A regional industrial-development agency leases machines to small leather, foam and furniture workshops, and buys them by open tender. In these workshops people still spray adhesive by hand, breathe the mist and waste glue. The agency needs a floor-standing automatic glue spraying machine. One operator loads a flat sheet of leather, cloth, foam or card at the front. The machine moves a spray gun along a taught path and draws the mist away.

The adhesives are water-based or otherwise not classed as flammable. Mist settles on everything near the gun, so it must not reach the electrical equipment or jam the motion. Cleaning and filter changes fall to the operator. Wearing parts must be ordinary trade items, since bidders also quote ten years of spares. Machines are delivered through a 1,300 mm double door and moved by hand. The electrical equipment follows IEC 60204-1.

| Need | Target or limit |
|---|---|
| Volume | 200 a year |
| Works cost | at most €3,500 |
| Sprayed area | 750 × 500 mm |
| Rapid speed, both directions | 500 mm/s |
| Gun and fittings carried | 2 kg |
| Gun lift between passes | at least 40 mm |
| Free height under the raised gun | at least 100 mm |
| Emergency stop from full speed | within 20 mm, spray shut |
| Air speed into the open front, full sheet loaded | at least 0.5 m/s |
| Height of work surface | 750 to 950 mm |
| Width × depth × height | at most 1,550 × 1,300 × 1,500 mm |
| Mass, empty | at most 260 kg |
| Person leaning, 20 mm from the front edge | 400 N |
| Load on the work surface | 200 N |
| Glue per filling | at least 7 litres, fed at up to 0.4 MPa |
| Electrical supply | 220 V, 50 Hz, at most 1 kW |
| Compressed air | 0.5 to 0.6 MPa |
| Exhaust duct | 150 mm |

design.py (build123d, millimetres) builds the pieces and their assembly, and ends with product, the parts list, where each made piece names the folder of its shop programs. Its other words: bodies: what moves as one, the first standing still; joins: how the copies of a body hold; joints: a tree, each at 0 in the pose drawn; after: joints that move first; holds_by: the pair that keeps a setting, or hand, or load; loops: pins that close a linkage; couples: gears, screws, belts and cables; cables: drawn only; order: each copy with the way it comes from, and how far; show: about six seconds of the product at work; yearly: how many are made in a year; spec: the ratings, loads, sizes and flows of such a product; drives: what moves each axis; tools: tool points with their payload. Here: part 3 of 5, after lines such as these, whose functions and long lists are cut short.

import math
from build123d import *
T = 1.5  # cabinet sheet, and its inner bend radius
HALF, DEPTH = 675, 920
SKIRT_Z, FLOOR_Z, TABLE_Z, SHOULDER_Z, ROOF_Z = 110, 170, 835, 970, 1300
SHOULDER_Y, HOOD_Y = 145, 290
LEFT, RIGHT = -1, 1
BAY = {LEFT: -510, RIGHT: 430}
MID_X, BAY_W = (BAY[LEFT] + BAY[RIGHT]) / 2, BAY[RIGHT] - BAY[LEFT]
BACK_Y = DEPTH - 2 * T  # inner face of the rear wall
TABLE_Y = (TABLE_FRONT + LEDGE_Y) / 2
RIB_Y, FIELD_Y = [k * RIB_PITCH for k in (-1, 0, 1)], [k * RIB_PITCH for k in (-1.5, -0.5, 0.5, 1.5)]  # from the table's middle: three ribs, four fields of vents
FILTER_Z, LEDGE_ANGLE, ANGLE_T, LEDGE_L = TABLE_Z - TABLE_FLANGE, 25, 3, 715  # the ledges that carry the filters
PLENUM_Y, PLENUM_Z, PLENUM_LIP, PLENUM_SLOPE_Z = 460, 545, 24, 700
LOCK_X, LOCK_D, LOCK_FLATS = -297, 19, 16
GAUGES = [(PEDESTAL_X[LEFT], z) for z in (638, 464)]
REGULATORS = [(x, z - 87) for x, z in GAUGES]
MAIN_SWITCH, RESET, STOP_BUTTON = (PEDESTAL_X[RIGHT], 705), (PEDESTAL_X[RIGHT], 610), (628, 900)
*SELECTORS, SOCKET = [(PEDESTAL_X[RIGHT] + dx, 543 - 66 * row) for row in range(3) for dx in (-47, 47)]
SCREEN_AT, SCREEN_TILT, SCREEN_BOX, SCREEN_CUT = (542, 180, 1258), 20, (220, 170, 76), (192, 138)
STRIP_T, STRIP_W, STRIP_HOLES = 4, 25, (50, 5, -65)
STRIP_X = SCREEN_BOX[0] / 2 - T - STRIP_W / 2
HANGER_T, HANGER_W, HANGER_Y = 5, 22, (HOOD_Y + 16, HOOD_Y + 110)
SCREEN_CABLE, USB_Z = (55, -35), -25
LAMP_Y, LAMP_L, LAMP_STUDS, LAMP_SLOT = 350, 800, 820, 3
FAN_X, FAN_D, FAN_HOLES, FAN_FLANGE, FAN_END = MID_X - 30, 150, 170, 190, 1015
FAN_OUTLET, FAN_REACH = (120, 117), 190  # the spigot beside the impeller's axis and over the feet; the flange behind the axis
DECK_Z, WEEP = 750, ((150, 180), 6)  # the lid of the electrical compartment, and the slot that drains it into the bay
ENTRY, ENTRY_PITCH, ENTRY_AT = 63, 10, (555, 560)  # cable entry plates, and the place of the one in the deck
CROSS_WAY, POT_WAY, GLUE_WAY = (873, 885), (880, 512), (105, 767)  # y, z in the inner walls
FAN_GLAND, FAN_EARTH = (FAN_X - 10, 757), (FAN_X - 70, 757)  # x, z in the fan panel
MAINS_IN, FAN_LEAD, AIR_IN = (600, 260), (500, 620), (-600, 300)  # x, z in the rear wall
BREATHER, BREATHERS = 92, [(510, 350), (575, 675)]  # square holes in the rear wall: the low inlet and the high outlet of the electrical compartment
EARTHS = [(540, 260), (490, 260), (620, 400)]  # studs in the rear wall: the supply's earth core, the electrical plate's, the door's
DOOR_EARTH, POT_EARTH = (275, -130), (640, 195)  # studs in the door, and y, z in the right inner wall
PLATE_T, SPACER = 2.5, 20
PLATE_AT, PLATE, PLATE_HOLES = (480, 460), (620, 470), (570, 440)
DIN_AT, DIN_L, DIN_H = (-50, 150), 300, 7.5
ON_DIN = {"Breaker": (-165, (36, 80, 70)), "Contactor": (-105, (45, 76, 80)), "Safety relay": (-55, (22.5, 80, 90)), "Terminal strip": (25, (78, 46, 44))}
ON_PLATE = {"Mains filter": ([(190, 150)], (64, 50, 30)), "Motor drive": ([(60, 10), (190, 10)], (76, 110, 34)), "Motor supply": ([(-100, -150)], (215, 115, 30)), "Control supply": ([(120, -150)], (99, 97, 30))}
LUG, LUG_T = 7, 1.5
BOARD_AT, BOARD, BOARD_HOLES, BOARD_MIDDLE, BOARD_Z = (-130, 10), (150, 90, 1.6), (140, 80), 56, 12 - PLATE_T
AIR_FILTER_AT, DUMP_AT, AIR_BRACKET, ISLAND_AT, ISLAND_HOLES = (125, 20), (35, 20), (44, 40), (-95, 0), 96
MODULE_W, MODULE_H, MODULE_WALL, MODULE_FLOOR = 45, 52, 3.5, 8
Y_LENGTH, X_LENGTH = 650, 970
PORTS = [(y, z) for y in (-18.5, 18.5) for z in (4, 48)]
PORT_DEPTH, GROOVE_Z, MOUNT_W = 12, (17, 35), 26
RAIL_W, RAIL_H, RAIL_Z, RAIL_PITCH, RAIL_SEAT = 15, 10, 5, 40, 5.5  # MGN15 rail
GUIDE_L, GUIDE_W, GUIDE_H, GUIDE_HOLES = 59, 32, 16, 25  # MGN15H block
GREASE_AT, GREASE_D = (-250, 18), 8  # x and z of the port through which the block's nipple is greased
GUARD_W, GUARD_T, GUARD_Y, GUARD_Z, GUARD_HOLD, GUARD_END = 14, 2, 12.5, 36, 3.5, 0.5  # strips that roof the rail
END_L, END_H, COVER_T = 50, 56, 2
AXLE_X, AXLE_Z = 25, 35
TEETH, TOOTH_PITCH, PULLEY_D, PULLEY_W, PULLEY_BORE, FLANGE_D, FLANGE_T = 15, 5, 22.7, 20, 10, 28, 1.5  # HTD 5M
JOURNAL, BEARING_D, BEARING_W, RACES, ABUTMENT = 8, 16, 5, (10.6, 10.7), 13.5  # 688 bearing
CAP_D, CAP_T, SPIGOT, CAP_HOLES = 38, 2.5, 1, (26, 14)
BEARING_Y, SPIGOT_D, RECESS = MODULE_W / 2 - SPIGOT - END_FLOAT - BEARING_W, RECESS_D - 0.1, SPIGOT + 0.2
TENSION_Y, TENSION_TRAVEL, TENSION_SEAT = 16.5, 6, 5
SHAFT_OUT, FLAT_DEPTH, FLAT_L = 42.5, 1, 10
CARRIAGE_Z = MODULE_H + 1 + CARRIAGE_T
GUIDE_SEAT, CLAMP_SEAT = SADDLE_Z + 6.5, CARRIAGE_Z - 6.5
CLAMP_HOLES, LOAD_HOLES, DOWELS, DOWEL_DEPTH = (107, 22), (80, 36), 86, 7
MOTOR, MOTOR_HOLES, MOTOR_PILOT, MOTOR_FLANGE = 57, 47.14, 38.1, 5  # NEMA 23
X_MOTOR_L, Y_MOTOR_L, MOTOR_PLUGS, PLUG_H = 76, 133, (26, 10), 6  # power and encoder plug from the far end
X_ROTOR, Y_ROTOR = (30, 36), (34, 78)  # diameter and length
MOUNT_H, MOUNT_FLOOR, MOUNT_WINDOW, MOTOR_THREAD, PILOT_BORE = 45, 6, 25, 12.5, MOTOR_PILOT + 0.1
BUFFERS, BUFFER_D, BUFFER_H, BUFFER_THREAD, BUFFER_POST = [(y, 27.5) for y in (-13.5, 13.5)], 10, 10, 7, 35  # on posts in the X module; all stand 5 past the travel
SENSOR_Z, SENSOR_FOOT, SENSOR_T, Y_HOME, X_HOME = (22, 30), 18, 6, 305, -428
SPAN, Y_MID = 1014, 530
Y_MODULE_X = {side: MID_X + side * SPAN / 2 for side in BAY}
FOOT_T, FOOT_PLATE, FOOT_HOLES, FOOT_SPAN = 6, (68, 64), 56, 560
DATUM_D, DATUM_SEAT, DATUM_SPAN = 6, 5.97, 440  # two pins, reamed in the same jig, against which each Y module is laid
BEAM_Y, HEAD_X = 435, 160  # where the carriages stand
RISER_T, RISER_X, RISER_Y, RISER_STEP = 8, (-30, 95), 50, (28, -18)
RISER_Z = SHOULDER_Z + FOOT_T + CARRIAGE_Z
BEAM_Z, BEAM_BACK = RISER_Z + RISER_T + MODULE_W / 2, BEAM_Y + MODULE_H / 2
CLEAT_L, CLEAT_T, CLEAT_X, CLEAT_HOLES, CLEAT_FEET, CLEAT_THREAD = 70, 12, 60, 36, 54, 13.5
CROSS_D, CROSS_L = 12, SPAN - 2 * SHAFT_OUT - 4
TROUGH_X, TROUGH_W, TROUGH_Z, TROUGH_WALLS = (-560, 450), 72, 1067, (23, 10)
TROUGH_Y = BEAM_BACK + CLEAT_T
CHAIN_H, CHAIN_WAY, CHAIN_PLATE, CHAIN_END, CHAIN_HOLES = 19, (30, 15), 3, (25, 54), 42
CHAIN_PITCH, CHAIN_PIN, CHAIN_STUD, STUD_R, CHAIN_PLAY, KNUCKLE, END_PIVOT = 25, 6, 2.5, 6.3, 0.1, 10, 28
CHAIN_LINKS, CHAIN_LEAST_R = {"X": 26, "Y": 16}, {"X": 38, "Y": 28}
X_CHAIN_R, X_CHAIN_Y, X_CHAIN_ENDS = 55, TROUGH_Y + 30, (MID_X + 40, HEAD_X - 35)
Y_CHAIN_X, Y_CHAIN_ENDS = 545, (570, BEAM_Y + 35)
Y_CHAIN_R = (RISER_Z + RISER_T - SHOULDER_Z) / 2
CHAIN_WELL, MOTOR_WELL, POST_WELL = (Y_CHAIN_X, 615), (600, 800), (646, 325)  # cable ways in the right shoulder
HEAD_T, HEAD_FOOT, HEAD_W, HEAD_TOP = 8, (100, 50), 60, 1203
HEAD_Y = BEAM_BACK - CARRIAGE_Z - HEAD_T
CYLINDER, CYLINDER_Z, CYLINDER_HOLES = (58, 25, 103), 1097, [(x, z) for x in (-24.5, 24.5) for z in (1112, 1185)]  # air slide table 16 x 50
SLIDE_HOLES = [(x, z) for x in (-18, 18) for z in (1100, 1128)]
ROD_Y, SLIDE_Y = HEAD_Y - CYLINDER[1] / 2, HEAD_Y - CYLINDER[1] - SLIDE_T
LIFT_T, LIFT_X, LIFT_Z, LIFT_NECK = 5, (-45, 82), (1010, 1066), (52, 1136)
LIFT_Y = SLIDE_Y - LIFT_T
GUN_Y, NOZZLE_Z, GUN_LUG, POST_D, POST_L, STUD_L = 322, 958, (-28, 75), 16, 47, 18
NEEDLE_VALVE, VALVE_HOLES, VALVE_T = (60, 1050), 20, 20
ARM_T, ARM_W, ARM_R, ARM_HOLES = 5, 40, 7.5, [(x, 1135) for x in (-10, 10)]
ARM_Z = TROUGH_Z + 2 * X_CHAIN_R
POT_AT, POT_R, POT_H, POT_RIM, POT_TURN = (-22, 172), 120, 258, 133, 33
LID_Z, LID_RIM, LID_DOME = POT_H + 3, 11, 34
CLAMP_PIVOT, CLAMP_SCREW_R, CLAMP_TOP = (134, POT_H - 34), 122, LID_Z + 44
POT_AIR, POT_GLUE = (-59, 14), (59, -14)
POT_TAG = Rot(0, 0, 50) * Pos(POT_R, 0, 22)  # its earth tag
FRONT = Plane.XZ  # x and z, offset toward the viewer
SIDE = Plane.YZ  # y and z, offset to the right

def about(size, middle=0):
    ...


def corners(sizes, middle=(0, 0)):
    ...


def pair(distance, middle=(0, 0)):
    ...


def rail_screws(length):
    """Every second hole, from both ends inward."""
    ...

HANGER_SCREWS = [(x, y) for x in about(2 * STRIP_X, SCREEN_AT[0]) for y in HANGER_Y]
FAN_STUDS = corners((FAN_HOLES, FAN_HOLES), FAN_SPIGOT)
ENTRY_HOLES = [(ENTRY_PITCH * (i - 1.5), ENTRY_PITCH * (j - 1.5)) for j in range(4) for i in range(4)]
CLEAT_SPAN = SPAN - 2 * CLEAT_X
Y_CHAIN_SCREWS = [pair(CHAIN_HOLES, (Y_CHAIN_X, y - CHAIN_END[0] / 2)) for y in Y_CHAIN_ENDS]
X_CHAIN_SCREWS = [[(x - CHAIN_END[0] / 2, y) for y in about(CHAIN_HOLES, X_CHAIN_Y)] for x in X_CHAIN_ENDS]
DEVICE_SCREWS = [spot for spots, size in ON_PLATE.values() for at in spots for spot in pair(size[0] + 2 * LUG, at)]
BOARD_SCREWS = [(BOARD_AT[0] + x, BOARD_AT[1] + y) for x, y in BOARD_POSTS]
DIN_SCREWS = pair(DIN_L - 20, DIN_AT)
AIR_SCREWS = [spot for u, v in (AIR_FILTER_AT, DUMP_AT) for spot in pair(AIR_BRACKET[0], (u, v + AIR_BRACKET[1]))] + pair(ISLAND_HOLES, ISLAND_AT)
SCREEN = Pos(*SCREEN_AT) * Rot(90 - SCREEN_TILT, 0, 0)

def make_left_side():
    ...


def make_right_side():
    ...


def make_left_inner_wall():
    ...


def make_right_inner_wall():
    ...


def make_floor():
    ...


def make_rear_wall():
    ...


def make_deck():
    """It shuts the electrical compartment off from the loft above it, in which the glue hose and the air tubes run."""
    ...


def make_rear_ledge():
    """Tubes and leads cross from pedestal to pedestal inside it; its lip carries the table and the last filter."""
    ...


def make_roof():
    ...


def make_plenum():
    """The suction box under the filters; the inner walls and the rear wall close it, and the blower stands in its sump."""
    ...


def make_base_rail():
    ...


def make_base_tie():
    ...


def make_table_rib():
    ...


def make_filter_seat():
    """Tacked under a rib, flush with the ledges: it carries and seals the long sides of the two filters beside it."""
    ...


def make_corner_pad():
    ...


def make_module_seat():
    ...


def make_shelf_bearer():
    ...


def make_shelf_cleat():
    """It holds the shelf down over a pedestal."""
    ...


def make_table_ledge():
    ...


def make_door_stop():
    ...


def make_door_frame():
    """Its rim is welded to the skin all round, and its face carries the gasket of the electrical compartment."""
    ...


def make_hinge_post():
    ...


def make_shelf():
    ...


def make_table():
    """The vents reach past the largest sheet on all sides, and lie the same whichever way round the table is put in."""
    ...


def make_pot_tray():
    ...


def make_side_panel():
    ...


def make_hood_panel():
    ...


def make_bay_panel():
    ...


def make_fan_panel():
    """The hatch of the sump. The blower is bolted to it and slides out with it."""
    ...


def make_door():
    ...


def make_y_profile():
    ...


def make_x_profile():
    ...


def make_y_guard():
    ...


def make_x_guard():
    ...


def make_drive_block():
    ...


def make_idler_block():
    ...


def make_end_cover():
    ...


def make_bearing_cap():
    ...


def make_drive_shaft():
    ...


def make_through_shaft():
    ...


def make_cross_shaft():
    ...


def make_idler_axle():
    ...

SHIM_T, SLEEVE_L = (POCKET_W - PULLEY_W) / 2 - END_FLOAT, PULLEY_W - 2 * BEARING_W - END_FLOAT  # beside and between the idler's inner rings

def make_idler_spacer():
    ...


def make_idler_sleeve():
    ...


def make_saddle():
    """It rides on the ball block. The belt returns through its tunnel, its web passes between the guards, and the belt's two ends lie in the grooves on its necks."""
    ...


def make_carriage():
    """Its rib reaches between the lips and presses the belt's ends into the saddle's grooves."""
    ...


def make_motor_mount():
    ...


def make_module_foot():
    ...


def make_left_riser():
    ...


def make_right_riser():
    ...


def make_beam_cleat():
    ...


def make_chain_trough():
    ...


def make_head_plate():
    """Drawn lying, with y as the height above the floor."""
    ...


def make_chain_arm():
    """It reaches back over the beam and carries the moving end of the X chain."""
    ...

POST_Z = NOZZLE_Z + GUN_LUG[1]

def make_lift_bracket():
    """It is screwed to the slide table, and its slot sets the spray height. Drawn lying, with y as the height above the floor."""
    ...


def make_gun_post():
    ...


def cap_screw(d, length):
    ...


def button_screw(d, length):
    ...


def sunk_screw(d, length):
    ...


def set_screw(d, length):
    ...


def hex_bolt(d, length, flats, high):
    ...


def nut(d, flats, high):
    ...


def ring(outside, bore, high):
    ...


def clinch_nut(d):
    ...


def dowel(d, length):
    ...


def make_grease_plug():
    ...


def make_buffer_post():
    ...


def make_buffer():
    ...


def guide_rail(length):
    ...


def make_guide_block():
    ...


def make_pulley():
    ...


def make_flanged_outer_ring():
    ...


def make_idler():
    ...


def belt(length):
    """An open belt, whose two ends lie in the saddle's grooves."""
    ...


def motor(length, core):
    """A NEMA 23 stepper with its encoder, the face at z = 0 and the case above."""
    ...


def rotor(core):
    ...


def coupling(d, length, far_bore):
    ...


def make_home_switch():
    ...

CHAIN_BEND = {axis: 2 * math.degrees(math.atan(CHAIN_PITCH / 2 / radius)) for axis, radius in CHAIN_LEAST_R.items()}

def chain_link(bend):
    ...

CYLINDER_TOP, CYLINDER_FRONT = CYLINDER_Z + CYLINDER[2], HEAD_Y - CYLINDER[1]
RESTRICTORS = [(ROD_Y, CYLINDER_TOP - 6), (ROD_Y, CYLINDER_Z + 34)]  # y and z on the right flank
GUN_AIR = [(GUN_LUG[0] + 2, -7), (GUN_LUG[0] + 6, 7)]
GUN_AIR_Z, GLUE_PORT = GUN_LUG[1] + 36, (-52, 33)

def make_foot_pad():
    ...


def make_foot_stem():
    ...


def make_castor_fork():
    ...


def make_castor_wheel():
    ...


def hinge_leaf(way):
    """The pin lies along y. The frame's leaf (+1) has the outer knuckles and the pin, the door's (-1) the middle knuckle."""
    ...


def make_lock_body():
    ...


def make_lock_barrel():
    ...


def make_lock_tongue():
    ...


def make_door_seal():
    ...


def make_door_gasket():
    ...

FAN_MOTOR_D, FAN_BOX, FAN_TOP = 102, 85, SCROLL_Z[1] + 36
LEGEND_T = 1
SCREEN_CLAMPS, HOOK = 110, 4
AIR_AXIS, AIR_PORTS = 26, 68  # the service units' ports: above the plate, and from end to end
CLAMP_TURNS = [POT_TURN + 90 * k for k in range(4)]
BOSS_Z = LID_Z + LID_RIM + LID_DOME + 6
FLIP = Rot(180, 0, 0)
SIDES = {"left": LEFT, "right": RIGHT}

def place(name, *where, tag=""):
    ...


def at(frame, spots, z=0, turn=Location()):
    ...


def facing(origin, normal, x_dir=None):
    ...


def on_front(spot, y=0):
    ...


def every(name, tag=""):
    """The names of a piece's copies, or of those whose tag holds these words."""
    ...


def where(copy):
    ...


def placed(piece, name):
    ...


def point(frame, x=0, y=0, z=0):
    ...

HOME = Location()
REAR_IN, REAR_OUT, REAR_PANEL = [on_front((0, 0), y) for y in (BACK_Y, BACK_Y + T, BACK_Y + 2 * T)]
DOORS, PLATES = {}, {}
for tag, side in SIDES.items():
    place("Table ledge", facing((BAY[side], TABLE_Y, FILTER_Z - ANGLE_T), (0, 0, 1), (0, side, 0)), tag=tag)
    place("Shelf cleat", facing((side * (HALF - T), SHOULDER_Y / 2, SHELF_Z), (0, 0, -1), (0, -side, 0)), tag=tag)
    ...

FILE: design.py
# Belt modules
MODULES = {tag: (facing((Y_MODULE_X[side], Y_MID, SHOULDER_Z + FOOT_T), (0, 0, 1), (0, 1, 0)), "Y", Y_LENGTH, BEAM_Y - Y_MID) for tag, side in SIDES.items()}
MODULES["beam"] = (facing((MID_X, BEAM_BACK, BEAM_Z), (0, -1, 0), (-1, 0, 0)), "X", X_LENGTH, MID_X - HEAD_X)
AXLES = {}
for tag, (module, axis, length, travel) in MODULES.items():
    carriage = module * Pos(travel, 0, 0)
    for name in ("profile", "rail", "belt"):
        place(f"{axis} {name}", module, tag=tag)
    place("Rail screw", *at(module, rail_screws(length), RAIL_Z + RAIL_SEAT), tag=tag)
    place(f"{axis} guard", *at(module, [(0, y) for y in about(2 * GUARD_Y)], GUARD_Z), tag=tag)
    place("Grease plug", module * FRONT.location * Pos(*GREASE_AT, MODULE_W / 2), tag=tag)
    for name in (f"{axis} guide block", "Saddle", "Carriage"):
        place(name, carriage, tag=tag)
    place("Saddle screw", *at(carriage, corners((GUIDE_HOLES, GUIDE_HOLES)), GUIDE_SEAT), tag=tag)
    place("Clamp screw", *at(carriage, corners(CLAMP_HOLES), CLAMP_SEAT), tag=tag)
    place("Dowel", *at(carriage, pair(DOWELS), CARRIAGE_Z - DOWEL_DEPTH), tag=tag)
    place("Load screw", *at(carriage, corners(LOAD_HOLES), CARRIAGE_Z + RISER_T), tag=tag)
    for end, turn in (("drive", 0), ("idler", 180)):
        mark, housing = f"{tag} {end}", module * Rot(0, 0, turn) * Pos(length / 2, 0, 0)
        axle = AXLES[mark] = housing * Pos(AXLE_X, 0, AXLE_Z) * Rot(90, 0, 0)
        cover = housing * Pos(END_L, 0, 0) * SIDE.location
        place(f"{end.title()} block", housing, tag=mark)
        place("End cover", cover, tag=mark)
        place("End screw", *at(cover, PORTS, COVER_T), tag=mark)
        for seat in [housing * Pos(0, y, z) * Rot(0, -90, 0) for y, z in BUFFERS]:
            if axis == "X":
                place("Buffer post", seat, tag=mark)
            place("Buffer", seat * Pos(0, 0, BUFFER_POST * (axis == "X")), tag=mark)
        for hand, cheek in (("near", axle), ("far", axle * FLIP)):
            for race in ("inner", "outer"):
                place(f"{end.title()} bearing {race} ring", cheek * Pos(0, 0, BEARING_Y if end == "drive" else PULLEY_W / 2 - BEARING_W), tag=f"{mark} {hand}")
            face = cheek * Pos(0, 0, MODULE_W / 2)
            if end == "drive" and hand == "near" and tag != "left":
                flange = face * Pos(0, 0, MOUNT_H) * Rot(0, 0, 180 * (axis == "Y"))
                place("Motor mount", face, tag=tag)
                place("Mount screw", *at(face, corners(CAP_HOLES), MOUNT_FLOOR), tag=tag)
                place("Motor coupling", cheek * Pos(0, 0, SHAFT_OUT + 2), tag=tag)
                place(f"{axis} motor", flange, tag=tag)
                place(f"{axis} rotor", flange, tag=tag)
                place("Motor screw", *at(flange, corners((MOTOR_HOLES, MOTOR_HOLES)), MOTOR_FLANGE), tag=tag)
            else:
                place("Bearing cap", face, tag=f"{mark} {hand}")
                place("Cap screw", *at(face, corners(CAP_HOLES), CAP_T), tag=f"{mark} {hand}")
            if end == "idler":
                place("Idler spacer", cheek * Pos(0, 0, PULLEY_W / 2), tag=f"{mark} {hand}")
                place("Tension screw", cheek * Pos(END_L - AXLE_X - TENSION_SEAT, 0, TENSION_Y) * Rot(0, 90, 0), tag=mark)
    drive, idler = AXLES[f"{tag} drive"], AXLES[f"{tag} idler"]
    place("Through shaft" if tag == "right" else "Drive shaft", drive, tag=tag)
    place("Pulley", drive, tag=tag)
    place("Pulley screw", drive * Pos(FLAT_DEPTH - PULLEY_BORE / 2 - 5, 0, 0) * Rot(0, -90, 0), tag=tag)
    place("Idler", idler, tag=tag)
    place("Idler axle", idler, tag=tag)
    place("Idler sleeve", idler * Pos(0, 0, -SLEEVE_L / 2), tag=tag)
    if tag != "left":
        switch = module * Pos(X_HOME if tag == "beam" else Y_HOME, -MODULE_W / 2, 0) * Rot(90, 0, 0)
        place("Home switch", switch, tag=tag)
        place("Switch screw", *at(switch, [(0, z) for z in SENSOR_Z], SENSOR_T), tag=tag)

# Gantry
for tag, side in SIDES.items():
    for foot in at(MODULES[tag][0], pair(FOOT_SPAN), 0, Rot(0, 0, 90) * FLIP):
        place("Module foot", foot, tag=tag)
        place("Foot screw", *at(foot, pair(MOUNT_W), FOOT_T), tag=tag)
        place("Seat screw", *at(foot, pair(FOOT_HOLES), 0, FLIP), tag=tag)
    place("Shaft coupling", AXLES[f"{tag} drive"] * (FLIP if side == RIGHT else HOME) * Pos(0, 0, SHAFT_OUT + 1), tag=tag)
    place(f"{tag.title()} riser", Pos(Y_MODULE_X[side], BEAM_Y, RISER_Z))
    cleat = facing((MID_X + side * CLEAT_SPAN / 2, BEAM_BACK, BEAM_Z), (0, 1, 0), (-1, 0, 0))
    place("Beam cleat", cleat, tag=tag)
    place("Cleat screw", *at(cleat, pair(CLEAT_FEET, (0, -MODULE_W / 2 - RISER_T)), CLEAT_T / 2, Rot(90, 0, 0)), tag=f"{tag} foot")
    place("Cleat screw", *at(cleat, pair(CLEAT_HOLES, (0, -MOUNT_W / 2)), CLEAT_T), tag="lower")
    place("Cleat screw", *at(cleat, pair(CLEAT_HOLES, (0, MOUNT_W / 2)), CLEAT_T + T), tag="upper")
place("Cross shaft", Pos(MID_X, *point(AXLES["left drive"])[1:]))
place("Chain trough", HOME)
# Each chain's fixed pivot with x along its lower run, and how far along and how high its moving pivot stands
CHAINS = {"Y": (Pos(Y_CHAIN_X, Y_CHAIN_ENDS[0] - END_PIVOT, SHOULDER_Z + CHAIN_H / 2) * Rot(0, 0, -90), Y_CHAIN_ENDS[0] - Y_CHAIN_ENDS[1], 2 * Y_CHAIN_R),
          "X": (Pos(X_CHAIN_ENDS[0] - END_PIVOT, X_CHAIN_Y, TROUGH_Z + CHAIN_H / 2) * Rot(0, 0, 180), X_CHAIN_ENDS[0] - X_CHAIN_ENDS[1], 2 * X_CHAIN_R)}


def chain_bends(axis, travel=0):
    """The angle at each pin, from the fixed end on, when the axis has gone that far: two straight runs, and an even bend between them."""
    (_, reach, height), count = CHAINS[axis], CHAIN_LINKS[axis]
    middle, step = count / 2, math.radians(CHAIN_BEND[axis])
    for _ in range(30):
        headings = [min(math.pi, max(0, math.pi / 2 + (k - middle) * step)) for k in range(count - 1)] + [math.pi]
        middle += ((reach - travel) / CHAIN_PITCH - sum(map(math.cos, headings))) / 2
        step *= sum(map(math.sin, headings)) * CHAIN_PITCH / height
    return [math.degrees(b - a) for a, b in zip([0, *headings], headings)]


for axis, (pivot, _, _) in CHAINS.items():
    place(f"{axis} chain anchor", pivot)
    for bend in chain_bends(axis):
        place(f"{axis} chain link", pivot * Rot(0, -bend, 0))
        pivot = pivot * Rot(0, -bend, 0) * Pos(CHAIN_PITCH, 0, 0)
    place(f"{axis} chain end", pivot)
for tag, spots, z in (("shoulder", Y_CHAIN_SCREWS[0], SHOULDER_Z - T), ("riser", Y_CHAIN_SCREWS[1], RISER_Z), ("trough", X_CHAIN_SCREWS[0], TROUGH_Z - T), ("arm", X_CHAIN_SCREWS[1], ARM_Z - ARM_T)):
    place("Chain screw", *at(HOME, spots, z, FLIP), tag=tag)
place("Grommet", *at(HOME, [CHAIN_WELL, MOTOR_WELL], SHOULDER_Z - T))
place("Post grommet", Pos(*POST_WELL, SHOULDER_Z - T))

# Head
HEAD, GUN = Pos(HEAD_X, 0, 0), Pos(HEAD_X, GUN_Y, NOZZLE_Z)
HEAD_BACK, LIFT_FACE = on_front((HEAD_X, 0), HEAD_Y + HEAD_T), on_front((HEAD_X, 0), LIFT_Y)
VALVE = LIFT_FACE * Pos(*NEEDLE_VALVE)
place("Head plate", HEAD_BACK)
for name in ("Chain arm", "Cylinder", "Cylinder rods"):
    place(name, HEAD)
place("Lift bracket", LIFT_FACE * Pos(0, 0, -LIFT_T))
place("Arm screw", *at(HEAD_BACK, ARM_HOLES, -ARM_T, FLIP))
place("Cylinder screw", *at(HEAD_BACK, CYLINDER_HOLES, 0, FLIP))
place("Restrictor", *at(HEAD * SIDE.location, RESTRICTORS, CYLINDER[0] / 2, Rot(0, 0, 180)))
place("Reed switch", facing((HEAD_X - CYLINDER[0] / 2, ROD_Y, CYLINDER_TOP - 25), (-1, 0, 0), (0, -1, 0)))
place("Yoke screw", *at(LIFT_FACE, SLIDE_HOLES))
place("Gun post", LIFT_FACE * Pos(GUN_LUG[0], POST_Z, 0))
place("Post washer", LIFT_FACE * Pos(GUN_LUG[0], POST_Z, -LIFT_T) * FLIP)
place("Gun lug", LIFT_FACE * Pos(GUN_LUG[0], POST_Z, -LIFT_T - 1.6) * FLIP)
place("Post nut", LIFT_FACE * Pos(GUN_LUG[0], POST_Z, -LIFT_T - 2.6) * FLIP)
place("Gun", GUN)
place("Glue fitting", GUN * Pos(GLUE_PORT[0] + 16, 0, GLUE_PORT[1]) * Rot(0, -90, 0))
place("Gun screw", GUN * Pos(GUN_LUG[0] - POST_D / 2 + 0.03 - 8, 0, GUN_LUG[1]) * Rot(0, -90, 0))
place("Needle valve", VALVE)
place("Silencer", VALVE * Pos(0, -12, 9) * Rot(90, 0, 0))
place("Valve screw", *at(VALVE, pair(VALVE_HOLES), VALVE_T))

# Controls
for spot in SELECTORS:
    place("Legend plate", on_front(spot), tag="selector")
    place("Selector bezel", on_front(spot, -LEGEND_T))
    place("Selector knob", on_front(spot, -LEGEND_T))
    place("Contact block", on_front(spot, T))
place("Legend plate", on_front(RESET))
place("Stop disc", on_front(STOP_BUTTON, SHOULDER_Y))
for bezel, button, spot, y in (("Reset bezel", "Reset lens", RESET, 0), ("Stop bezel", "Stop mushroom", STOP_BUTTON, SHOULDER_Y)):
    place(bezel, on_front(spot, y - LEGEND_T))
    place(button, on_front(spot, y - LEGEND_T))
    place("Contact block", on_front(spot, y + T))
place("Main switch shroud", on_front(MAIN_SWITCH))
place("Main switch knob", on_front(MAIN_SWITCH))
place("Main switch body", on_front(MAIN_SWITCH, T))
place("Pedal socket", on_front(SOCKET))
place("Socket nut", on_front(SOCKET, T) * FLIP)
for gauge, regulator in zip(GAUGES, REGULATORS):
    for name in ("Gauge case", "Gauge dial", "Gauge pointer", "Gauge clamp"):
        place(name, on_front(gauge))
    place("Gauge nut", on_front(gauge, 27 + T / 2) * FLIP)
    for name in ("Regulator", "Regulator knob", "Regulator nut"):
        place(name, on_front(regulator))
for name in ("Screen box", "Screen case", "Screen foil", "Screen glass"):
    place(name, SCREEN)
SCREEN_BACK = SCREEN * Pos(0, 0, -SCREEN_BOX[2] - T)
place("Screen strip", *at(SCREEN, pair(2 * STRIP_X), -SCREEN_BOX[2]))
place("Screen back", SCREEN_BACK)
place("Screen clamp", *[SCREEN * Rot(0, 0, turn) * Pos(x, (SCREEN_CUT[1] - 1) / 2) for turn in (0, 180) for x in about(SCREEN_CLAMPS)])
place("Screen hanger", *at(HOME, pair(2 * STRIP_X, (SCREEN_AT[0], 0))))
for x in about(2 * STRIP_X):
    place("Screen screw", *at(SCREEN_BACK, [(x, y) for y in STRIP_HOLES[:2]], -HANGER_T, FLIP))
    place("Back screw", SCREEN_BACK * Pos(x, STRIP_HOLES[2]) * FLIP)
place("Hanger screw", *at(HOME, HANGER_SCREWS, ROOF_Z + HANGER_T))
place("Clinch nut M5", *at(HOME, HANGER_SCREWS, ROOF_Z - T, FLIP), tag="roof")
place("Small grommet", SCREEN_BACK * Pos(*SCREEN_CABLE), tag="screen")
LAMP = Pos(MID_X, LAMP_Y, ROOF_Z - T) * FLIP
place("Lamp", LAMP)
place("Lamp stud", *at(LAMP, pair(LAMP_STUDS), -T))
place("Lamp nut", *at(LAMP, pair(LAMP_STUDS), 1.5))

# Extraction, electrics and air
FAN = Pos(FAN_X, BACK_Y + T - FAN_REACH, PLENUM_Z + T)
for name in ("Fan housing", "Impeller"):
    place(name, FAN)
place("Fan stud", *at(REAR_PANEL, FAN_STUDS))
place("Fan nut", *at(REAR_OUT, FAN_STUDS, 3))
place("Filter", *at(HOME, [(MID_X, TABLE_Y + y) for y in FIELD_Y], FILTER_Z))
place("Gland", *at(REAR_OUT, [MAINS_IN, FAN_LEAD], 0, FLIP), tag="wall")
place("Gland", *at(REAR_PANEL, [FAN_GLAND], 0, FLIP), tag="fan")
place("Air inlet", *at(REAR_OUT, [AIR_IN], 0, FLIP), tag="wall")
place("Gland nut", *at(REAR_IN, [MAINS_IN, FAN_LEAD, AIR_IN]), tag="wall")
place("Gland nut", *at(REAR_OUT, [FAN_GLAND]), tag="fan")
place("Breather", *at(REAR_OUT, BREATHERS, 0, FLIP))
STUDS = {"rear": at(REAR_OUT, EARTHS), "wall": [facing((BAY[RIGHT] + T, *POT_EARTH), (-1, 0, 0))], **{f"{tag} door": [door * Pos(*DOOR_EARTH) * FLIP] for tag, door in DOORS.items()},
         "fan": at(REAR_PANEL, [FAN_EARTH])}
for tag, studs in STUDS.items():
    for name, z in (("Earth stud", 0), ("Earth lug", T), ("Earth washer", T + 1), ("Earth nut", T + 1.7))[:1 if tag == "left door" else 4]:
        place(name, *[stud * Pos(0, 0, z) for stud in studs], tag=tag)
ELECTRICS, AIR = PLATES["right"], PLATES["left"]
place("Electrical plate", ELECTRICS)
place("DIN rail", ELECTRICS * Pos(*DIN_AT))
place("Device screw", *at(ELECTRICS, DIN_SCREWS, 1), tag="rail")
for name, (u, size) in ON_DIN.items():
    place(name, ELECTRICS * Pos(u, DIN_AT[1]))
for name, (spots, size) in ON_PLATE.items():
    place(name, *at(ELECTRICS, spots))
place("Device screw", *at(ELECTRICS, DEVICE_SCREWS, LUG_T), tag="electrics")
place("Controller board", ELECTRICS * Pos(*BOARD_AT, BOARD_Z))
place("Board spacer", *at(ELECTRICS, BOARD_SCREWS, -PLATE_T))
place("Clinch nut M4", *at(ELECTRICS, DEVICE_SCREWS + DIN_SCREWS, -PLATE_T, FLIP), tag="electrics")
place("Board screw", *at(ELECTRICS, BOARD_SCREWS, BOARD_Z + BOARD[2]))
place("Air plate", AIR)
place("Clinch nut M4", *at(AIR, AIR_SCREWS, -PLATE_T, FLIP), tag="air")
place("Air filter", AIR * Pos(*AIR_FILTER_AT))
place("Dump valve", AIR * Pos(*DUMP_AT))
place("Valve island", AIR * Pos(*ISLAND_AT))
place("Device screw", *at(AIR, AIR_SCREWS, LUG_T), tag="air")

# Pressure pot
POT = Pos(*POT_AT, FLOOR_Z + T)

for name in ("Pot", "Pot lid", "Pot liner"):
    place(name, POT)
place("Pot gasket", POT * Pos(0, 0, POT_H))
for turn in CLAMP_TURNS:
    place("Pot clamp", POT * Rot(0, 0, turn))
    place("Wing screw", POT * Rot(0, 0, turn) * Pos(CLAMP_SCREW_R, 0) * Rot(0, 0, (15 if turn == POT_TURN else -40) - turn))
for name, spot in (("Air stack", POT_AIR), ("Slide valve", POT_AIR), ("Glue valve", POT_GLUE), ("Glue handle", POT_GLUE)):
    place(name, POT * Pos(*spot, BOSS_Z))
place("Relief valve", POT * Pos(0, 0, LID_Z + LID_RIM + LID_DOME + 1))

# ---------------------------------------------------------------- cables and hoses

BLACK, GREY, EARTHED, BLUE, MILKY, BLACK_TUBE = "black rubber", "grey plastic", "#6fae2b plastic", "#1f6fd0 plastic", "#d5d8d6 plastic", "black plastic"


def cable(d, finish, *route):
    """A cable along a route of corners, each rounded to 3.5 diameters or to its own fourth number (0: it hangs through that point). A body's name carries the corners after it."""
    body, marks = "frame", []
    for item in route:
        if isinstance(item, str):
            body = item
        else:
            marks.append((body, Vector(*item[:3]), item[3] if len(item) > 3 else 3.5 * d))
    legs = [b[1] - a[1] for a, b in zip(marks, marks[1:])]
    ways = [leg.normalized() for leg in legs]
    wanted = [0, *[r * math.tan(math.radians(a.get_angle(b)) / 2) for (_, _, r), a, b in zip(marks[1:], ways, ways[1:])], 0]
    share = [min(1, leg.length / max(a + b, 1e-6)) for leg, a, b in zip(legs, wanted, wanted[1:])]
    through = [(marks[0][0], marks[0][1], ways[0])]
    for k, (body, corner, radius) in enumerate(marks[1:-1], 1):
        back = wanted[k] * min(share[k - 1], share[k])
        through += [(body, corner - ways[k - 1] * back, ways[k - 1]), (body, corner + ways[k] * back, ways[k])] if radius else [(body, corner, (ways[k - 1] + ways[k]).normalized())]
    through.append((marks[-1][0], marks[-1][1], ways[-1]))
    kept = [p for p, q in zip(through, through[1:]) if (q[1] - p[1]).length > 1] + through[-1:]
    return {"d": d, "finish": finish, "through": [[body, [round(v, 1) for v in p], [round(v, 3) for v in heading]] for body, p, heading in kept]}


# The lanes on the electrical plate, in which the wires are tied
TOP_LANE, UPPER_LANE, LOWER_LANE, FRONT_LANE, REAR_LANE = 213, 88, -69, -250, 268
LOFT_Z = DECK_Z + 50
DEVICES = {name: (u, DIN_AT[1], size[1]) for name, (u, size) in ON_DIN.items()} | {name: (*spots[0], size[1]) for name, (spots, size) in ON_PLATE.items()}
DEVICES |= {"Y drive": (*ON_PLATE["Motor drive"][0][1], ON_PLATE["Motor drive"][1][1]), "X drive": DEVICES["Motor drive"], "Board": (*BOARD_AT, BOARD[1] - 2)}
# Terminal blocks of the controller board: the edge (+1 top) and the place along it
BOARD_TERMINALS = {"supply": (-1, -52), "valves": (-1, -31), "needle": (-1, -12), "X step": (-1, 13), "Y step": (-1, 42), "screen": (1, -54),
                   "panel": (1, -32), "stop": (1, -10), "X home": (1, 9), "Y home": (1, 28), "lift up": (1, 47)}


def terminal(device, edge, along=0, high=16):
    """From a device's top (+1) or bottom (-1) terminal out to the lane that passes it."""
    u, v, height = DEVICES[device]
    lane = min((TOP_LANE, UPPER_LANE, LOWER_LANE), key=lambda lane: abs(lane - v - edge * height / 2))
    return [(u + along, v + edge * height / 2, high), (u + along, lane, high)]


def board(name):
    return terminal("Board", *BOARD_TERMINALS[name])


def wired(start, end):
    """From one terminal to another, round the nearer end of the rows if they lie on different lanes."""
    (u0, lane0, w0), (u1, lane1, w1) = start[1], end[1]
    u = FRONT_LANE if u0 + u1 < 0 else REAR_LANE
    return [point(ELECTRICS, *p) for p in start + ([] if lane0 == lane1 else [(u, lane0, w0 + 10), (u, lane1, w1 + 10)]) + end[::-1]]


def leaving(start, u):
    """From a terminal along its lane to the plate's end."""
    return [point(ELECTRICS, *p) for p in (*start, (u, start[1][1], start[1][2] + 12))]


def behind(spot, deep, y=0, across=0):
    """Into the back of a switch."""
    return [(spot[0] + across, y + deep + 50, spot[1]), (spot[0] + across, y + deep, spot[1])]


def to_lug(copy, u, v):
    """Down onto a ring terminal's sheet, and along it to the ring."""
    return [point(where(copy), reach * u, reach * v, z) for reach, z in ((22, 35), (22, 2), (8, 2))]


def in_chain(axis, across, out, mover):
    """From a chain's anchor through the middle of every link to its moving end."""
    route = [(*point(where(f"{axis} chain anchor-1"), -KNUCKLE, across, -out), 0)]
    for k, link in enumerate(every(f"{axis} chain link"), 1):
        route += [f"{axis} link {k}", (*point(where(link), CHAIN_PITCH / 2, across, -out), 0)]
    return [*route, mover, point(where(f"{axis} chain end-1"), END_PIVOT, across, -out)]


def through_deck(start, hole, z):
    """From a terminal along its lane, out from the plate, and up through one hole of the deck's entry plate."""
    x, y = [middle + offset for middle, offset in zip(ENTRY_AT, ENTRY_HOLES[hole])]
    along = leaving(start, y - PLATE_AT[0])
    return [*along, (x, y, along[-1][2]), (x, y, z)]


def under_well(across, out, z=900):
    return (Y_CHAIN_X + across, CHAIN_WELL[1] + 5 - out, z)


def to_trough(across, out, y, z):
    """Up through the right shoulder and round the Y chain, in one of its eleven places."""
    x, well, low = under_well(across, out, SHOULDER_Z + CHAIN_H / 2 - out)
    top = low + 2 * (Y_CHAIN_R + out)
    return [(x, well, low), *in_chain("Y", across, out, "beam"), (x, y, top), (TROUGH_X[1] + 50, y, top), (TROUGH_X[1] + 15, y, z)]


def from_deck(start, hole, lane):
    return [*through_deck(start, hole, 830), under_well(*lane)]


def to_head(across, out):
    """Through both chains, to the moving end of the X chain."""
    return [*to_trough(across, out, X_CHAIN_Y + across, TROUGH_Z + CHAIN_H / 2 - out), *in_chain("X", -across, out, "head")]


def off_chain(across, out, x):
    return (HEAD_X + x, X_CHAIN_Y + across, ARM_Z + CHAIN_H / 2 + out)


def to_x_motor(across, out, y, plug):
    x, motor_y, z = TROUGH_X[0] - 48, AXLES["beam drive"].position.Y, BEAM_Z + MODULE_W / 2 + MOUNT_H + X_MOTOR_L - MOTOR_PLUGS[plug]
    return [*to_trough(across, out, y, TROUGH_Z + 4), (x, y, TROUGH_Z + 4), (x, motor_y, TROUGH_Z + 4), (x, motor_y, z), (AXLES["beam drive"].position.X - MOTOR / 2 - PLUG_H, motor_y, z)]


def to_y_motor(x, plug):
    end = point(where("Y motor-1"), MOTOR / 2 + PLUG_H, 0, Y_MOTOR_L - MOTOR_PLUGS[plug])
    return [(x, MOTOR_WELL[1], LOFT_Z), (x, MOTOR_WELL[1], end[2]), (end[0], MOTOR_WELL[1] + 30, end[2]), end]


def crossing(hole, x):
    """Up in the left pedestal, and through the rear ledge into the loft."""
    (y, z), riser = [middle + offset for middle, offset in zip(CROSS_WAY, ENTRY_HOLES[hole])], BAY[LEFT] - 70 - 2 * hole
    return [(riser, y, 700), (riser, y, z), (x, y, z)]


def tube_to_head(hole, lane):
    across = crossing(hole, Y_CHAIN_X + lane[0])
    return [*across, under_well(*lane, across[-1][2]), *to_head(*lane)]


def to_air_plate(start, deck_hole, hole):
    across = crossing(hole, BAY[RIGHT] + 60)[::-1]
    return [*through_deck(start, deck_hole, LOFT_Z - 20), (*across[0][:2], LOFT_Z - 20), *across]


def on_island(u, v, w):
    return point(AIR, ISLAND_AT[0] + u, ISLAND_AT[1] + v, w)


def service_port(spot, hand, beyond=0):
    return point(AIR, spot[0] + hand * (AIR_PORTS / 2 + beyond), spot[1], AIR_AXIS)


def regulator_port(spot, hand):
    x = spot[0] + hand * 54
    return [(x, 230, spot[1]), (x, 30, spot[1]), (spot[0] + hand * 32, 30, spot[1])]


def up_the_post(dx, dy, z):
    return [(POST_WELL[0] + dx, POST_WELL[1] + dy, LOFT_Z), (POST_WELL[0] + dx, POST_WELL[1] + dy, z)]


# Places in the chains: across, and outward from the middle of the bend
GLUE, ATOMISING, X_POWER, NEEDLE_LEAD, REED_LEAD = [(a, 3.5) for a in (-11.3, -4.8, 1.7, 7.5, 12)]
PILOT, LIFT_DOWN, LIFT_UP, X_ENCODER, X_HOME_LEAD, GUN_EARTH = [(a, -3.5) for a in (-12, -7.5, -3, 2, 7, 11.5)]
AIR_TOP, GLUE_TOP = point(POT, *POT_AIR, BOSS_Z + 100), point(POT, *POT_GLUE, BOSS_Z + 84)
POT_LOOP = [(-162, 360, 400), (-197, 290, 270), (-232, 252, 212), (-272, 235, 218), (-311, 225, 271), (-343, 215, 377), (-332, 210, 490), (-296, 205, 586), (-250, 200, 648), (-170, 195, 672), (-104, 190, 640)]
POT_COIL = [(*point(Pos(270, 470) * Rot(0, 0, 30 - 60 * k), 65)[:2], FLOOR_Z + 6 + k / 2, 0) for k in range(15)]  # behind the pot
GLUE_BOW = [(GLUE_TOP[0] + 8, GLUE_TOP[1] + 10, 740, 40), (90, 410, 685, 60), (300, 410, 685, 60), (330, *GLUE_WAY, 50)]  # under the plenum
X_SWITCH, Y_SWITCH, REED = where("Home switch-2"), where("Home switch-1"), where("Reed switch-1")
FAN_SWITCH, LAMP_SWITCH, *PANEL_SWITCHES = SELECTORS

# Rails
#   220 V, 4.4 A at full load: gland > main switch > 10 A breaker with a 30 mA trip > filter > terminals.
#   Earth: the supply's core has a stud of its own in the welded cabinet. Further studs bond the electrical plate, the right door, the fan panel and the pot; studs are masked
#   in the coating, and so are the lands on which the table lies on its ribs. The gun has a lead of its own; those of fan and motors carry an earth core.
#   48 V, 7.3 A: terminals > contactor, poles 1 and 2 > motor supply > contactor, pole 3 > X and Y drive (5 A peak each, 1 mm2 cores).
#   24 V, 3.2 A: terminals > control supply > controller board (0.3 A, with its 5 V converter), touchscreen (0.3 A), lamp (0.5 A), safety relay.
#   24 V stopped, 0.7 A: safety relay > contactor coil, > dump valve, and > the fan selector's second contact > the board's valve supply: no fan, no spray.
#   Stop, category 1: the button opens the relay's instant contacts. One breaks the +5 V of the drives' step inputs, so that they brake, Y within 11 mm;
#   the other drops all valves: the needle shuts, the lift's valve centres and vents both sides, and the dump valve exhausts the lines and, back through
#   its regulator, the pot. After 0.3 s the delayed contact drops the contactor, which cuts the 48 V. Fan and lamp run on; the lit button resets.
#   Only cables enter the electrical compartment, by glands and the deck's entry plate. Its 45 W leave through 1.6 m2 of sheet, 6 K over the room,
#   and by two filtered vents in the rear wall, outside the hood.
#   The chains carry high-flex cables, tied to both end brackets; cable ties and plugs are left off
# Motors and inputs
#   X and Y motor, each with its encoder: own drive, by a power and an encoder cable; step, direction and alarm join drive and board.
#   Lift and atomising valve: board, "valves". Needle valve: board, "needle". Fan (220 V) and lamp (24 V): from the terminals, each switched by a selector.
#   X home, Y home and the lift's reed switch: one board input each. The other three selectors and the pedal socket: board, "panel". The touchscreen stores the patterns.
# Air
#   Inlet > filter-regulator, set to 0.5 MPa > soft-start and dump valve > manifold > lift, needle pilot, and the two panel regulators for pot and atomising air.
CABLES = [
    # Mains
    cable(8, BLACK, (MAINS_IN[0], DEPTH + 70, MAINS_IN[1]), (MAINS_IN[0], 820, MAINS_IN[1]), (MAINS_IN[0], 820, DECK_Z - 25), (MAINS_IN[0], 200, DECK_Z - 25), *behind(MAIN_SWITCH, 71.5, across=12)),
    cable(3, EARTHED, (MAINS_IN[0], BACK_Y - 10, MAINS_IN[1] - 6), (MAINS_IN[0], BACK_Y - 40, MAINS_IN[1] - 6), *to_lug("Earth lug-1", 1, 0)),
    cable(3, EARTHED, *leaving(terminal("Terminal strip", -1, 30, 10), REAR_LANE + 30), *to_lug("Earth lug-2", 0, 1)),
    cable(3, EARTHED, *to_lug("Earth lug-3", 0, 1)[::-1], (615, 790, 430, 25), (615, 770, 270, 25), (620, 720, 270, 25), "right door", *to_lug("Earth lug-5", 0, 1)),
    cable(3, EARTHED, *from_deck(terminal("Terminal strip", -1, 22, 18), 6, GUN_EARTH), *to_head(*GUN_EARTH), off_chain(*GUN_EARTH, -16), (HEAD_X - 30, 450, 1190, 30), (HEAD_X - 58, 380, 1180, 30),
          (HEAD_X - 58, 376, 1130, 30), "lift", (HEAD_X - 58, 368, 1085, 30), point(where("Gun lug-1"), -30, 0, 1.5), point(where("Gun lug-1"), -8, 0, 1.5)),
    cable(6, BLACK, *leaving(terminal("Breaker", 1, 0, 28), FRONT_LANE), *behind(MAIN_SWITCH, 71.5, across=-12)),
    cable(6, BLACK, *wired(terminal("Breaker", -1, 0, 28), terminal("Mains filter", -1, 0, 22))),
    cable(6, BLACK, *wired(terminal("Mains filter", 1, 0, 16), terminal("Terminal strip", 1, 28, 16))),
    cable(5, BLACK, *wired(terminal("Terminal strip", 1, -28, 22), terminal("Contactor", 1, -10, 22))),
    cable(5, BLACK, *wired(terminal("Contactor", -1, -16, 22), terminal("Motor supply", 1, -80, 22))),
    cable(5, BLACK, *wired(terminal("Terminal strip", -1, 10, 22), terminal("Control supply", 1, 35, 22))),
    cable(5, BLACK, *leaving(terminal("Terminal strip", 1, 0, 30), FRONT_LANE), *behind(FAN_SWITCH, 47.5)),
    cable(5, BLACK, *leaving(terminal("Terminal strip", 1, 14, 26), REAR_LANE), (FAN_LEAD[0], 850, FAN_LEAD[1]), (FAN_LEAD[0], DEPTH + 55, FAN_LEAD[1]), (420, DEPTH + 55, 330, 80), (40, DEPTH + 55, 330, 80),
          (FAN_GLAND[0], DEPTH + 55, FAN_GLAND[1]), (FAN_GLAND[0], FAN.position.Y + FAN_BOX, FAN_GLAND[1])),
    cable(3, EARTHED, (FAN_GLAND[0], BACK_Y - 4, FAN_GLAND[1] - 3), (FAN_GLAND[0], BACK_Y - 40, FAN_GLAND[1] - 3), *to_lug("Earth lug-6", 1, 0)),
    # 48 V, motors and encoders
    cable(5, GREY, *wired(terminal("Motor supply", 1, 90, 24), terminal("Contactor", 1, 14, 30))),
    cable(5, GREY, *wired(terminal("Contactor", -1, -4, 28), terminal("X drive", -1, -24, 24))),
    cable(5, GREY, *wired(terminal("Contactor", -1, 4, 10), terminal("Y drive", -1, -24, 10))),
    cable(6, BLACK, *from_deck(terminal("X drive", 1, -20, 24), 5, X_POWER), *to_x_motor(*X_POWER, TROUGH_Y + 61, 0)),
    cable(5, BLACK, *from_deck(terminal("X drive", 1, 5, 12), 8, X_ENCODER), *to_x_motor(*X_ENCODER, TROUGH_Y + 67, 1)),
    cable(6, BLACK, *through_deck(terminal("Y drive", 1, -20, 24), 11, LOFT_Z), *to_y_motor(MOTOR_WELL[0], 0)),
    cable(5, BLACK, *through_deck(terminal("Y drive", 1, 15, 12), 15, LOFT_Z), *to_y_motor(MOTOR_WELL[0] + 9, 1)),
    cable(4, GREY, *wired(board("X step"), terminal("X drive", -1, 15))),
    cable(4, GREY, *wired(board("Y step"), terminal("Y drive", -1, 15))),
    # 24 V and the stop circuit
    cable(4, GREY, *wired(terminal("Control supply", 1, -30), board("supply"))),
    cable(4, GREY, *wired(terminal("Control supply", 1, -15, 10), terminal("Safety relay", -1, 7, 10))),
    cable(3, GREY, *wired(terminal("Safety relay", -1, -7, 34), terminal("Contactor", -1, 14, 34))),
    cable(4, GREY, *wired(terminal("Safety relay", -1, 0), board("stop"))),
    cable(3, GREY, *leaving(terminal("Safety relay", 1, 0, 24), FRONT_LANE), *behind(FAN_SWITCH, 47.5, across=10)),
    cable(4, GREY, *through_deck(terminal("Safety relay", 1, -5, 36), 1, LOFT_Z), *behind(STOP_BUTTON, 47.5, SHOULDER_Y)),
    cable(4, GREY, *leaving(terminal("Safety relay", 1, 5, 14), FRONT_LANE), *behind(RESET, 47.5)),
    cable(4, GREY, *wired(terminal("Control supply", 1, 0, 26), terminal("Terminal strip", -1, -10, 26))),
    cable(4, GREY, *leaving(terminal("Terminal strip", -1, -20, 14), FRONT_LANE), *behind(LAMP_SWITCH, 47.5)),
    cable(4, GREY, *through_deck(terminal("Terminal strip", 1, -14, 10), 3, LOFT_Z), *up_the_post(3.5, 0, 1240), (POST_WELL[0], LAMP_Y + 30, ROOF_Z - 25), point(LAMP, LAMP_L / 2 + 70, -8, 11), point(LAMP, LAMP_L / 2, -8, 11)),
    # Signals
    cable(5, BLACK, *through_deck(board("screen"), 2, LOFT_Z), *up_the_post(-3, 0, 1090), (POST_WELL[0] - 3, 375, 1125), (600, 375, 1150), point(SCREEN, *SCREEN_CABLE, -150), point(SCREEN, *SCREEN_CABLE, -34)),
    *[cable(3, GREY, *leaving(terminal("Board", 1, BOARD_TERMINALS["panel"][1] + 3.5 * k - 5), FRONT_LANE), *behind(spot, deep)) for k, (spot, deep) in enumerate([*[(s, 47.5) for s in PANEL_SWITCHES], (SOCKET, 12)])],
    cable(4, BLACK, *through_deck(board("Y home"), 14, LOFT_Z), (MOTOR_WELL[0] - 9, MOTOR_WELL[1], LOFT_Z), (MOTOR_WELL[0] - 9, MOTOR_WELL[1], SHOULDER_Z + 14), point(Y_SWITCH, 0, 4, 40), point(Y_SWITCH, 0, 4, 3), point(Y_SWITCH, 0, SENSOR_FOOT, 3)),
    cable(4, BLACK, *from_deck(board("X home"), 9, X_HOME_LEAD), *to_trough(*X_HOME_LEAD, X_CHAIN_Y + 18, TROUGH_Z + 16), point(X_SWITCH, 0, -60, 3), point(X_SWITCH, 0, SENSOR_FOOT, 3)),
    cable(3, BLACK, *from_deck(board("lift up"), 7, REED_LEAD), *to_head(*REED_LEAD), off_chain(*REED_LEAD, -8), (HEAD_X - 20, HEAD_Y + 40, HEAD_TOP + 6), point(REED, 0, 32, 1.5), point(REED, 0, 11, 1.5)),
    cable(4, BLACK, *from_deck(board("needle"), 10, NEEDLE_LEAD), *to_head(*NEEDLE_LEAD), off_chain(*NEEDLE_LEAD, 62), (HEAD_X + 62, 350, 1190), (HEAD_X + 62, 342, 1150), "lift", point(VALVE, 0, 62, 10), point(VALVE, 0, 36, 10)),
    cable(5, BLACK, *to_air_plate(board("valves"), 12, 2), on_island(-60, 120, 13), on_island(0, 120, 13), on_island(0, 45, 13)),
    cable(4, BLACK, *to_air_plate(terminal("Safety relay", 1, 9, 28), 13, 3), point(AIR, DUMP_AT[0], 150, AIR_AXIS), point(AIR, DUMP_AT[0], DUMP_AT[1] + 62, AIR_AXIS)),
    # Air in the left pedestal
    cable(8, BLUE, (AIR_IN[0], BACK_Y - 20.5, AIR_IN[1]), (AIR_IN[0], 265, AIR_IN[1]), service_port(AIR_FILTER_AT, 1, 56), service_port(AIR_FILTER_AT, 1)),
    cable(8, BLUE, service_port(AIR_FILTER_AT, -1), service_port(DUMP_AT, 1)),
    cable(8, BLUE, service_port(DUMP_AT, -1), service_port(DUMP_AT, -1, 10), on_island(62, 20, 16), on_island(52, 20, 16)),
    *[cable(6, BLUE, on_island(u, -41, 13), on_island(u, -v, 13), on_island(285, -v, 13), *regulator_port(spot, 1)) for u, v, spot in ((24, 92, REGULATORS[0]), (0, 104, REGULATORS[1]))],
    *[cable(4, BLUE, (x, 60, z), (x, 85, z), (x, 85, gauge[1]), (x, 40, gauge[1])) for (x, z), gauge in zip(REGULATORS, GAUGES)],
    cable(6, BLUE, *regulator_port(REGULATORS[1], -1)[::-1], on_island(20, -10, 105), on_island(20, -10, 64)),
    # Air to the head
    cable(6, BLUE, on_island(20, 10, 64), on_island(20, 10, 110), on_island(-200, 10, 110), *tube_to_head(8, ATOMISING), off_chain(*ATOMISING, -6), (HEAD_X - 37, 430, 1212, 60), (HEAD_X - 37, 365, 1203, 60),
          (HEAD_X - 33, 338, 1150, 60), "lift", point(GUN, *GUN_AIR[0], GUN_AIR_Z + 30), point(GUN, *GUN_AIR[0], GUN_AIR_Z)),
    cable(4, BLUE, on_island(-24, -41, 13), on_island(-24, -90, 13), on_island(-200, -90, 30), *tube_to_head(5, PILOT), off_chain(*PILOT, -14), (HEAD_X - 43, 430, 1205, 60), (HEAD_X - 43, 350, 1192, 60),
          (HEAD_X - 22, 338, 1140, 60), "lift", point(VALVE, -66, 40, 9), point(VALVE, -66, -6, 9), point(VALVE, -24, -6, 9)),
    cable(4, BLUE, "lift", point(VALVE, -24, 4, 9), point(VALVE, -40, 4, 9), point(VALVE, -40, 55, 9), point(GUN, *GUN_AIR[1], GUN_AIR_Z + 36), point(GUN, *GUN_AIR[1], GUN_AIR_Z)),
    *[cable(4, BLACK_TUBE, on_island(-20, v, 64), on_island(-20, v, 90), on_island(-200, v, 90), *tube_to_head(hole, lane), off_chain(*lane, x), point(where(port), -60, 0, 9), point(where(port), -17, 0, 9))
      for v, hole, lane, x, port in ((-10, 13, LIFT_DOWN, 38, "Restrictor-1"), (10, 14, LIFT_UP, 46, "Restrictor-2"))],
    # The pot is lifted out to be filled: its air, its earth and its glue have the slack to stand it on the floor in front of the shelf
    cable(6, BLUE, *regulator_port(REGULATORS[0], -1)[::-1], (-646, 760, 600), (BAY[LEFT] - 75, *POT_WAY), (-130, *POT_WAY, 60), (-135, 440, 530, 40), *[(*p, 0) for p in POT_LOOP], (AIR_TOP[0], AIR_TOP[1], AIR_TOP[2] + 15, 0), AIR_TOP),
    cable(3, EARTHED, *to_lug("Earth lug-4", 0, -1)[::-1], *POT_COIL, point(POT * POT_TAG, 60, 0, -16), point(POT * POT_TAG, 25), point(POT * POT_TAG, 2)),
    cable(6, MILKY, GLUE_TOP, *GLUE_BOW, (BAY[RIGHT] + 70, *GLUE_WAY), (BAY[RIGHT] + 70, ENTRY_AT[1], 860), under_well(*GLUE, 860), *to_head(*GLUE),
          off_chain(*GLUE, -2), (HEAD_X - 48, 420, 1198, 60), (HEAD_X - 49, 360, 1180, 60), (HEAD_X - 52, 340, 1125, 60), "lift", point(GUN, GLUE_PORT[0] - 24, 6, 100), point(GUN, GLUE_PORT[0] - 22, 0, GLUE_PORT[1]), point(GUN, GLUE_PORT[0], 0, GLUE_PORT[1])),
]

if __name__ == "__main__":
    assembly = Compound(children=[
        *placed(make_left_side(), "Left side"),  # Left side
        *placed(make_right_side(), "Right side"),  # Right side
        *placed(make_left_inner_wall(), "Left inner wall"),  # Left inner wall
        *placed(make_right_inner_wall(), "Right inner wall"),  # Right inner wall
        *placed(make_floor(), "Floor"),  # Floor
        *placed(make_rear_wall(), "Rear wall"),  # Rear wall
        *placed(make_rear_ledge(), "Rear ledge"),  # Rear ledge
        *placed(make_roof(), "Roof"),  # Roof
        *placed(make_plenum(), "Plenum"),  # Plenum
        *placed(make_deck(), "Deck"),  # Deck
        *placed(make_base_rail(), "Base rail"),  # Base rail
        *placed(make_base_tie(), "Base tie"),  # Base tie
        *placed(make_corner_pad(), "Corner pad"),  # Corner pad
        *placed(make_module_seat(), "Module seat"),  # Module seat
        *placed(make_shelf_bearer(), "Shelf bearer"),  # Shelf bearer
        *placed(make_shelf_cleat(), "Shelf cleat"),  # Shelf cleat
        *placed(make_table_ledge(), "Table ledge"),  # Table ledge
        *placed(make_table_rib(), "Table rib"),  # Table rib
        *placed(make_filter_seat(), "Filter seat"),  # Filter seat
        *placed(make_door_stop(), "Door stop"),  # Door stop
        *placed(make_door_frame(), "Door frame"),  # Door frame
        *placed(make_hinge_post(), "Hinge post"),  # Hinge post
        *placed(clinch_nut(4), "Clinch nut M4"),  # Clinch nut M4
        *placed(clinch_nut(5), "Clinch nut M5"),  # Clinch nut M5
        *placed(make_foot_pad(), "Foot pad"),  # Foot pad
        *placed(make_foot_stem(), "Foot stem"),  # Foot stem
        *placed(nut(12, 18, 10.8), "Foot nut"),  # Foot nut
        *placed(make_castor_fork(), "Castor fork"),  # Castor fork
        *placed(make_castor_wheel(), "Castor wheel"),  # Castor wheel
        *placed(hex_bolt(8, 12, 13, 5.3), "Castor bolt"),  # Castor bolt
        *placed(make_shelf(), "Shelf"),  # Shelf
        *placed(sunk_screw(4, 8), "Shelf screw"),  # Shelf screw
        *placed(make_table(), "Table"),  # Table
        *placed(make_pot_tray(), "Pot tray"),  # Pot tray
        *placed(button_screw(5, 6), "Tray screw"),  # Tray screw
        *placed(make_side_panel(), "Side panel"),  # Side panel
        *placed(make_hood_panel(), "Hood panel"),  # Hood panel
        *placed(make_bay_panel(), "Bay panel"),  # Bay panel
        *placed(make_fan_panel(), "Fan panel"),  # Fan panel
        *placed(make_door(), "Door"),  # Door
        *placed(button_screw(4, 6), "Panel screw"),  # Panel screw
        *placed(hinge_leaf(1), "Frame leaf"),  # Frame leaf
        *placed(hinge_leaf(-1), "Door leaf"),  # Door leaf
        *placed(button_screw(4, 6), "Hinge screw"),  # Hinge screw
        *placed(make_door_seal(), "Door seal"),  # Door seal
        *placed(make_door_gasket(), "Door gasket"),  # Door gasket
        *placed(make_lock_body(), "Lock body"),  # Lock body
        *placed(make_lock_barrel(), "Lock barrel"),  # Lock barrel
        *placed(nut(LOCK_D, 24, 4), "Lock nut"),  # Lock nut
        *placed(make_lock_tongue(), "Lock tongue"),  # Lock tongue
        *placed(button_screw(4, 8), "Tongue screw"),  # Tongue screw
        *placed(make_y_profile(), "Y profile"),  # Y profile
        *placed(make_x_profile(), "X profile"),  # X profile
        *placed(make_y_guard(), "Y guard"),  # Y guard
        *placed(make_x_guard(), "X guard"),  # X guard
        *placed(make_grease_plug(), "Grease plug"),  # Grease plug
        *placed(make_drive_block(), "Drive block"),  # Drive block
        *placed(make_idler_block(), "Idler block"),  # Idler block
        *placed(make_saddle(), "Saddle"),  # Saddle
        *placed(make_carriage(), "Carriage"),  # Carriage
        *placed(make_motor_mount(), "Motor mount"),  # Motor mount
        *placed(make_bearing_cap(), "Bearing cap"),  # Bearing cap
        *placed(make_end_cover(), "End cover"),  # End cover
        *placed(make_module_foot(), "Module foot"),  # Module foot
        *placed(make_idler_spacer(), "Idler spacer"),  # Idler spacer
        *placed(make_idler_sleeve(), "Idler sleeve"),  # Idler sleeve
        *placed(make_drive_shaft(), "Drive shaft"),  # Drive shaft
        *placed(make_through_shaft(), "Through shaft"),  # Through shaft
        *placed(make_idler_axle(), "Idler axle"),  # Idler axle
        *placed(make_cross_shaft(), "Cross shaft"),  # Cross shaft
        *placed(guide_rail(Y_LENGTH), "Y rail"),  # Y rail
        *placed(guide_rail(X_LENGTH), "X rail"),  # X rail
        *placed(make_guide_block(), "Y guide block"),  # Y guide block
        *placed(make_guide_block(), "X guide block"),  # X guide block
        *placed(belt(Y_LENGTH), "Y belt"),  # Y belt
        *placed(belt(X_LENGTH), "X belt"),  # X belt
        *placed(make_pulley(), "Pulley"),  # Pulley
        *placed(make_idler(), "Idler"),  # Idler
        *placed(set_screw(4, 5), "Pulley screw"),  # Pulley screw
        *placed(ring(RACES[0], JOURNAL, BEARING_W), "Drive bearing inner ring"),  # Drive bearing inner ring
        *placed(make_flanged_outer_ring(), "Drive bearing outer ring"),  # Drive bearing outer ring
        *placed(ring(RACES[0], JOURNAL, BEARING_W), "Idler bearing inner ring"),  # Idler bearing inner ring
        *placed(ring(BEARING_D, RACES[1], BEARING_W), "Idler bearing outer ring"),  # Idler bearing outer ring
        *placed(make_buffer(), "Buffer"),  # Buffer
        *placed(make_buffer_post(), "Buffer post"),  # Buffer post
        *placed(motor(X_MOTOR_L, X_ROTOR), "X motor"),  # X motor
        *placed(rotor(X_ROTOR), "X rotor"),  # X rotor
        *placed(motor(Y_MOTOR_L, Y_ROTOR), "Y motor"),  # Y motor
        *placed(rotor(Y_ROTOR), "Y rotor"),  # Y rotor
        *placed(coupling(20, 25, JOURNAL), "Motor coupling"),  # Motor coupling
        *placed(coupling(25, 30, CROSS_D), "Shaft coupling"),  # Shaft coupling
        *placed(make_home_switch(), "Home switch"),  # Home switch
        *placed(cap_screw(3, 10), "Rail screw"),  # Rail screw
        *placed(cap_screw(3, 10), "Saddle screw"),  # Saddle screw
        *placed(cap_screw(3, 10), "Switch screw"),  # Switch screw
        *placed(cap_screw(4, 16), "Clamp screw"),  # Clamp screw
        *placed(cap_screw(4, 60), "End screw"),  # End screw
        *placed(cap_screw(4, 25), "Tension screw"),  # Tension screw
        *placed(button_screw(4, 10), "Cap screw"),  # Cap screw
        *placed(cap_screw(4, 16), "Mount screw"),  # Mount screw
        *placed(cap_screw(5, 16), "Motor screw"),  # Motor screw
        *placed(sunk_screw(5, 14), "Foot screw"),  # Foot screw
        *placed(cap_screw(5, 16), "Seat screw"),  # Seat screw
        *placed(cap_screw(5, 16), "Load screw"),  # Load screw
        *placed(dowel(4, 14), "Dowel"),  # Dowel
        *placed(dowel(DATUM_D, 20), "Datum pin"),  # Datum pin
        *placed(make_left_riser(), "Left riser"),  # Left riser
        *placed(make_right_riser(), "Right riser"),  # Right riser
        *placed(make_beam_cleat(), "Beam cleat"),  # Beam cleat
        *placed(make_head_plate(), "Head plate"),  # Head plate
        *placed(make_lift_bracket(), "Lift bracket"),  # Lift bracket
        *placed(make_chain_trough(), "Chain trough"),  # Chain trough
        *placed(make_chain_arm(), "Chain arm"),  # Chain arm
        *placed(make_gun_post(), "Gun post"),  # Gun post
        *placed(cap_screw(5, 20), "Cleat screw"),  # Cleat screw
        *placed(chain_link(CHAIN_BEND["X"]), "X chain link"),  # X chain link
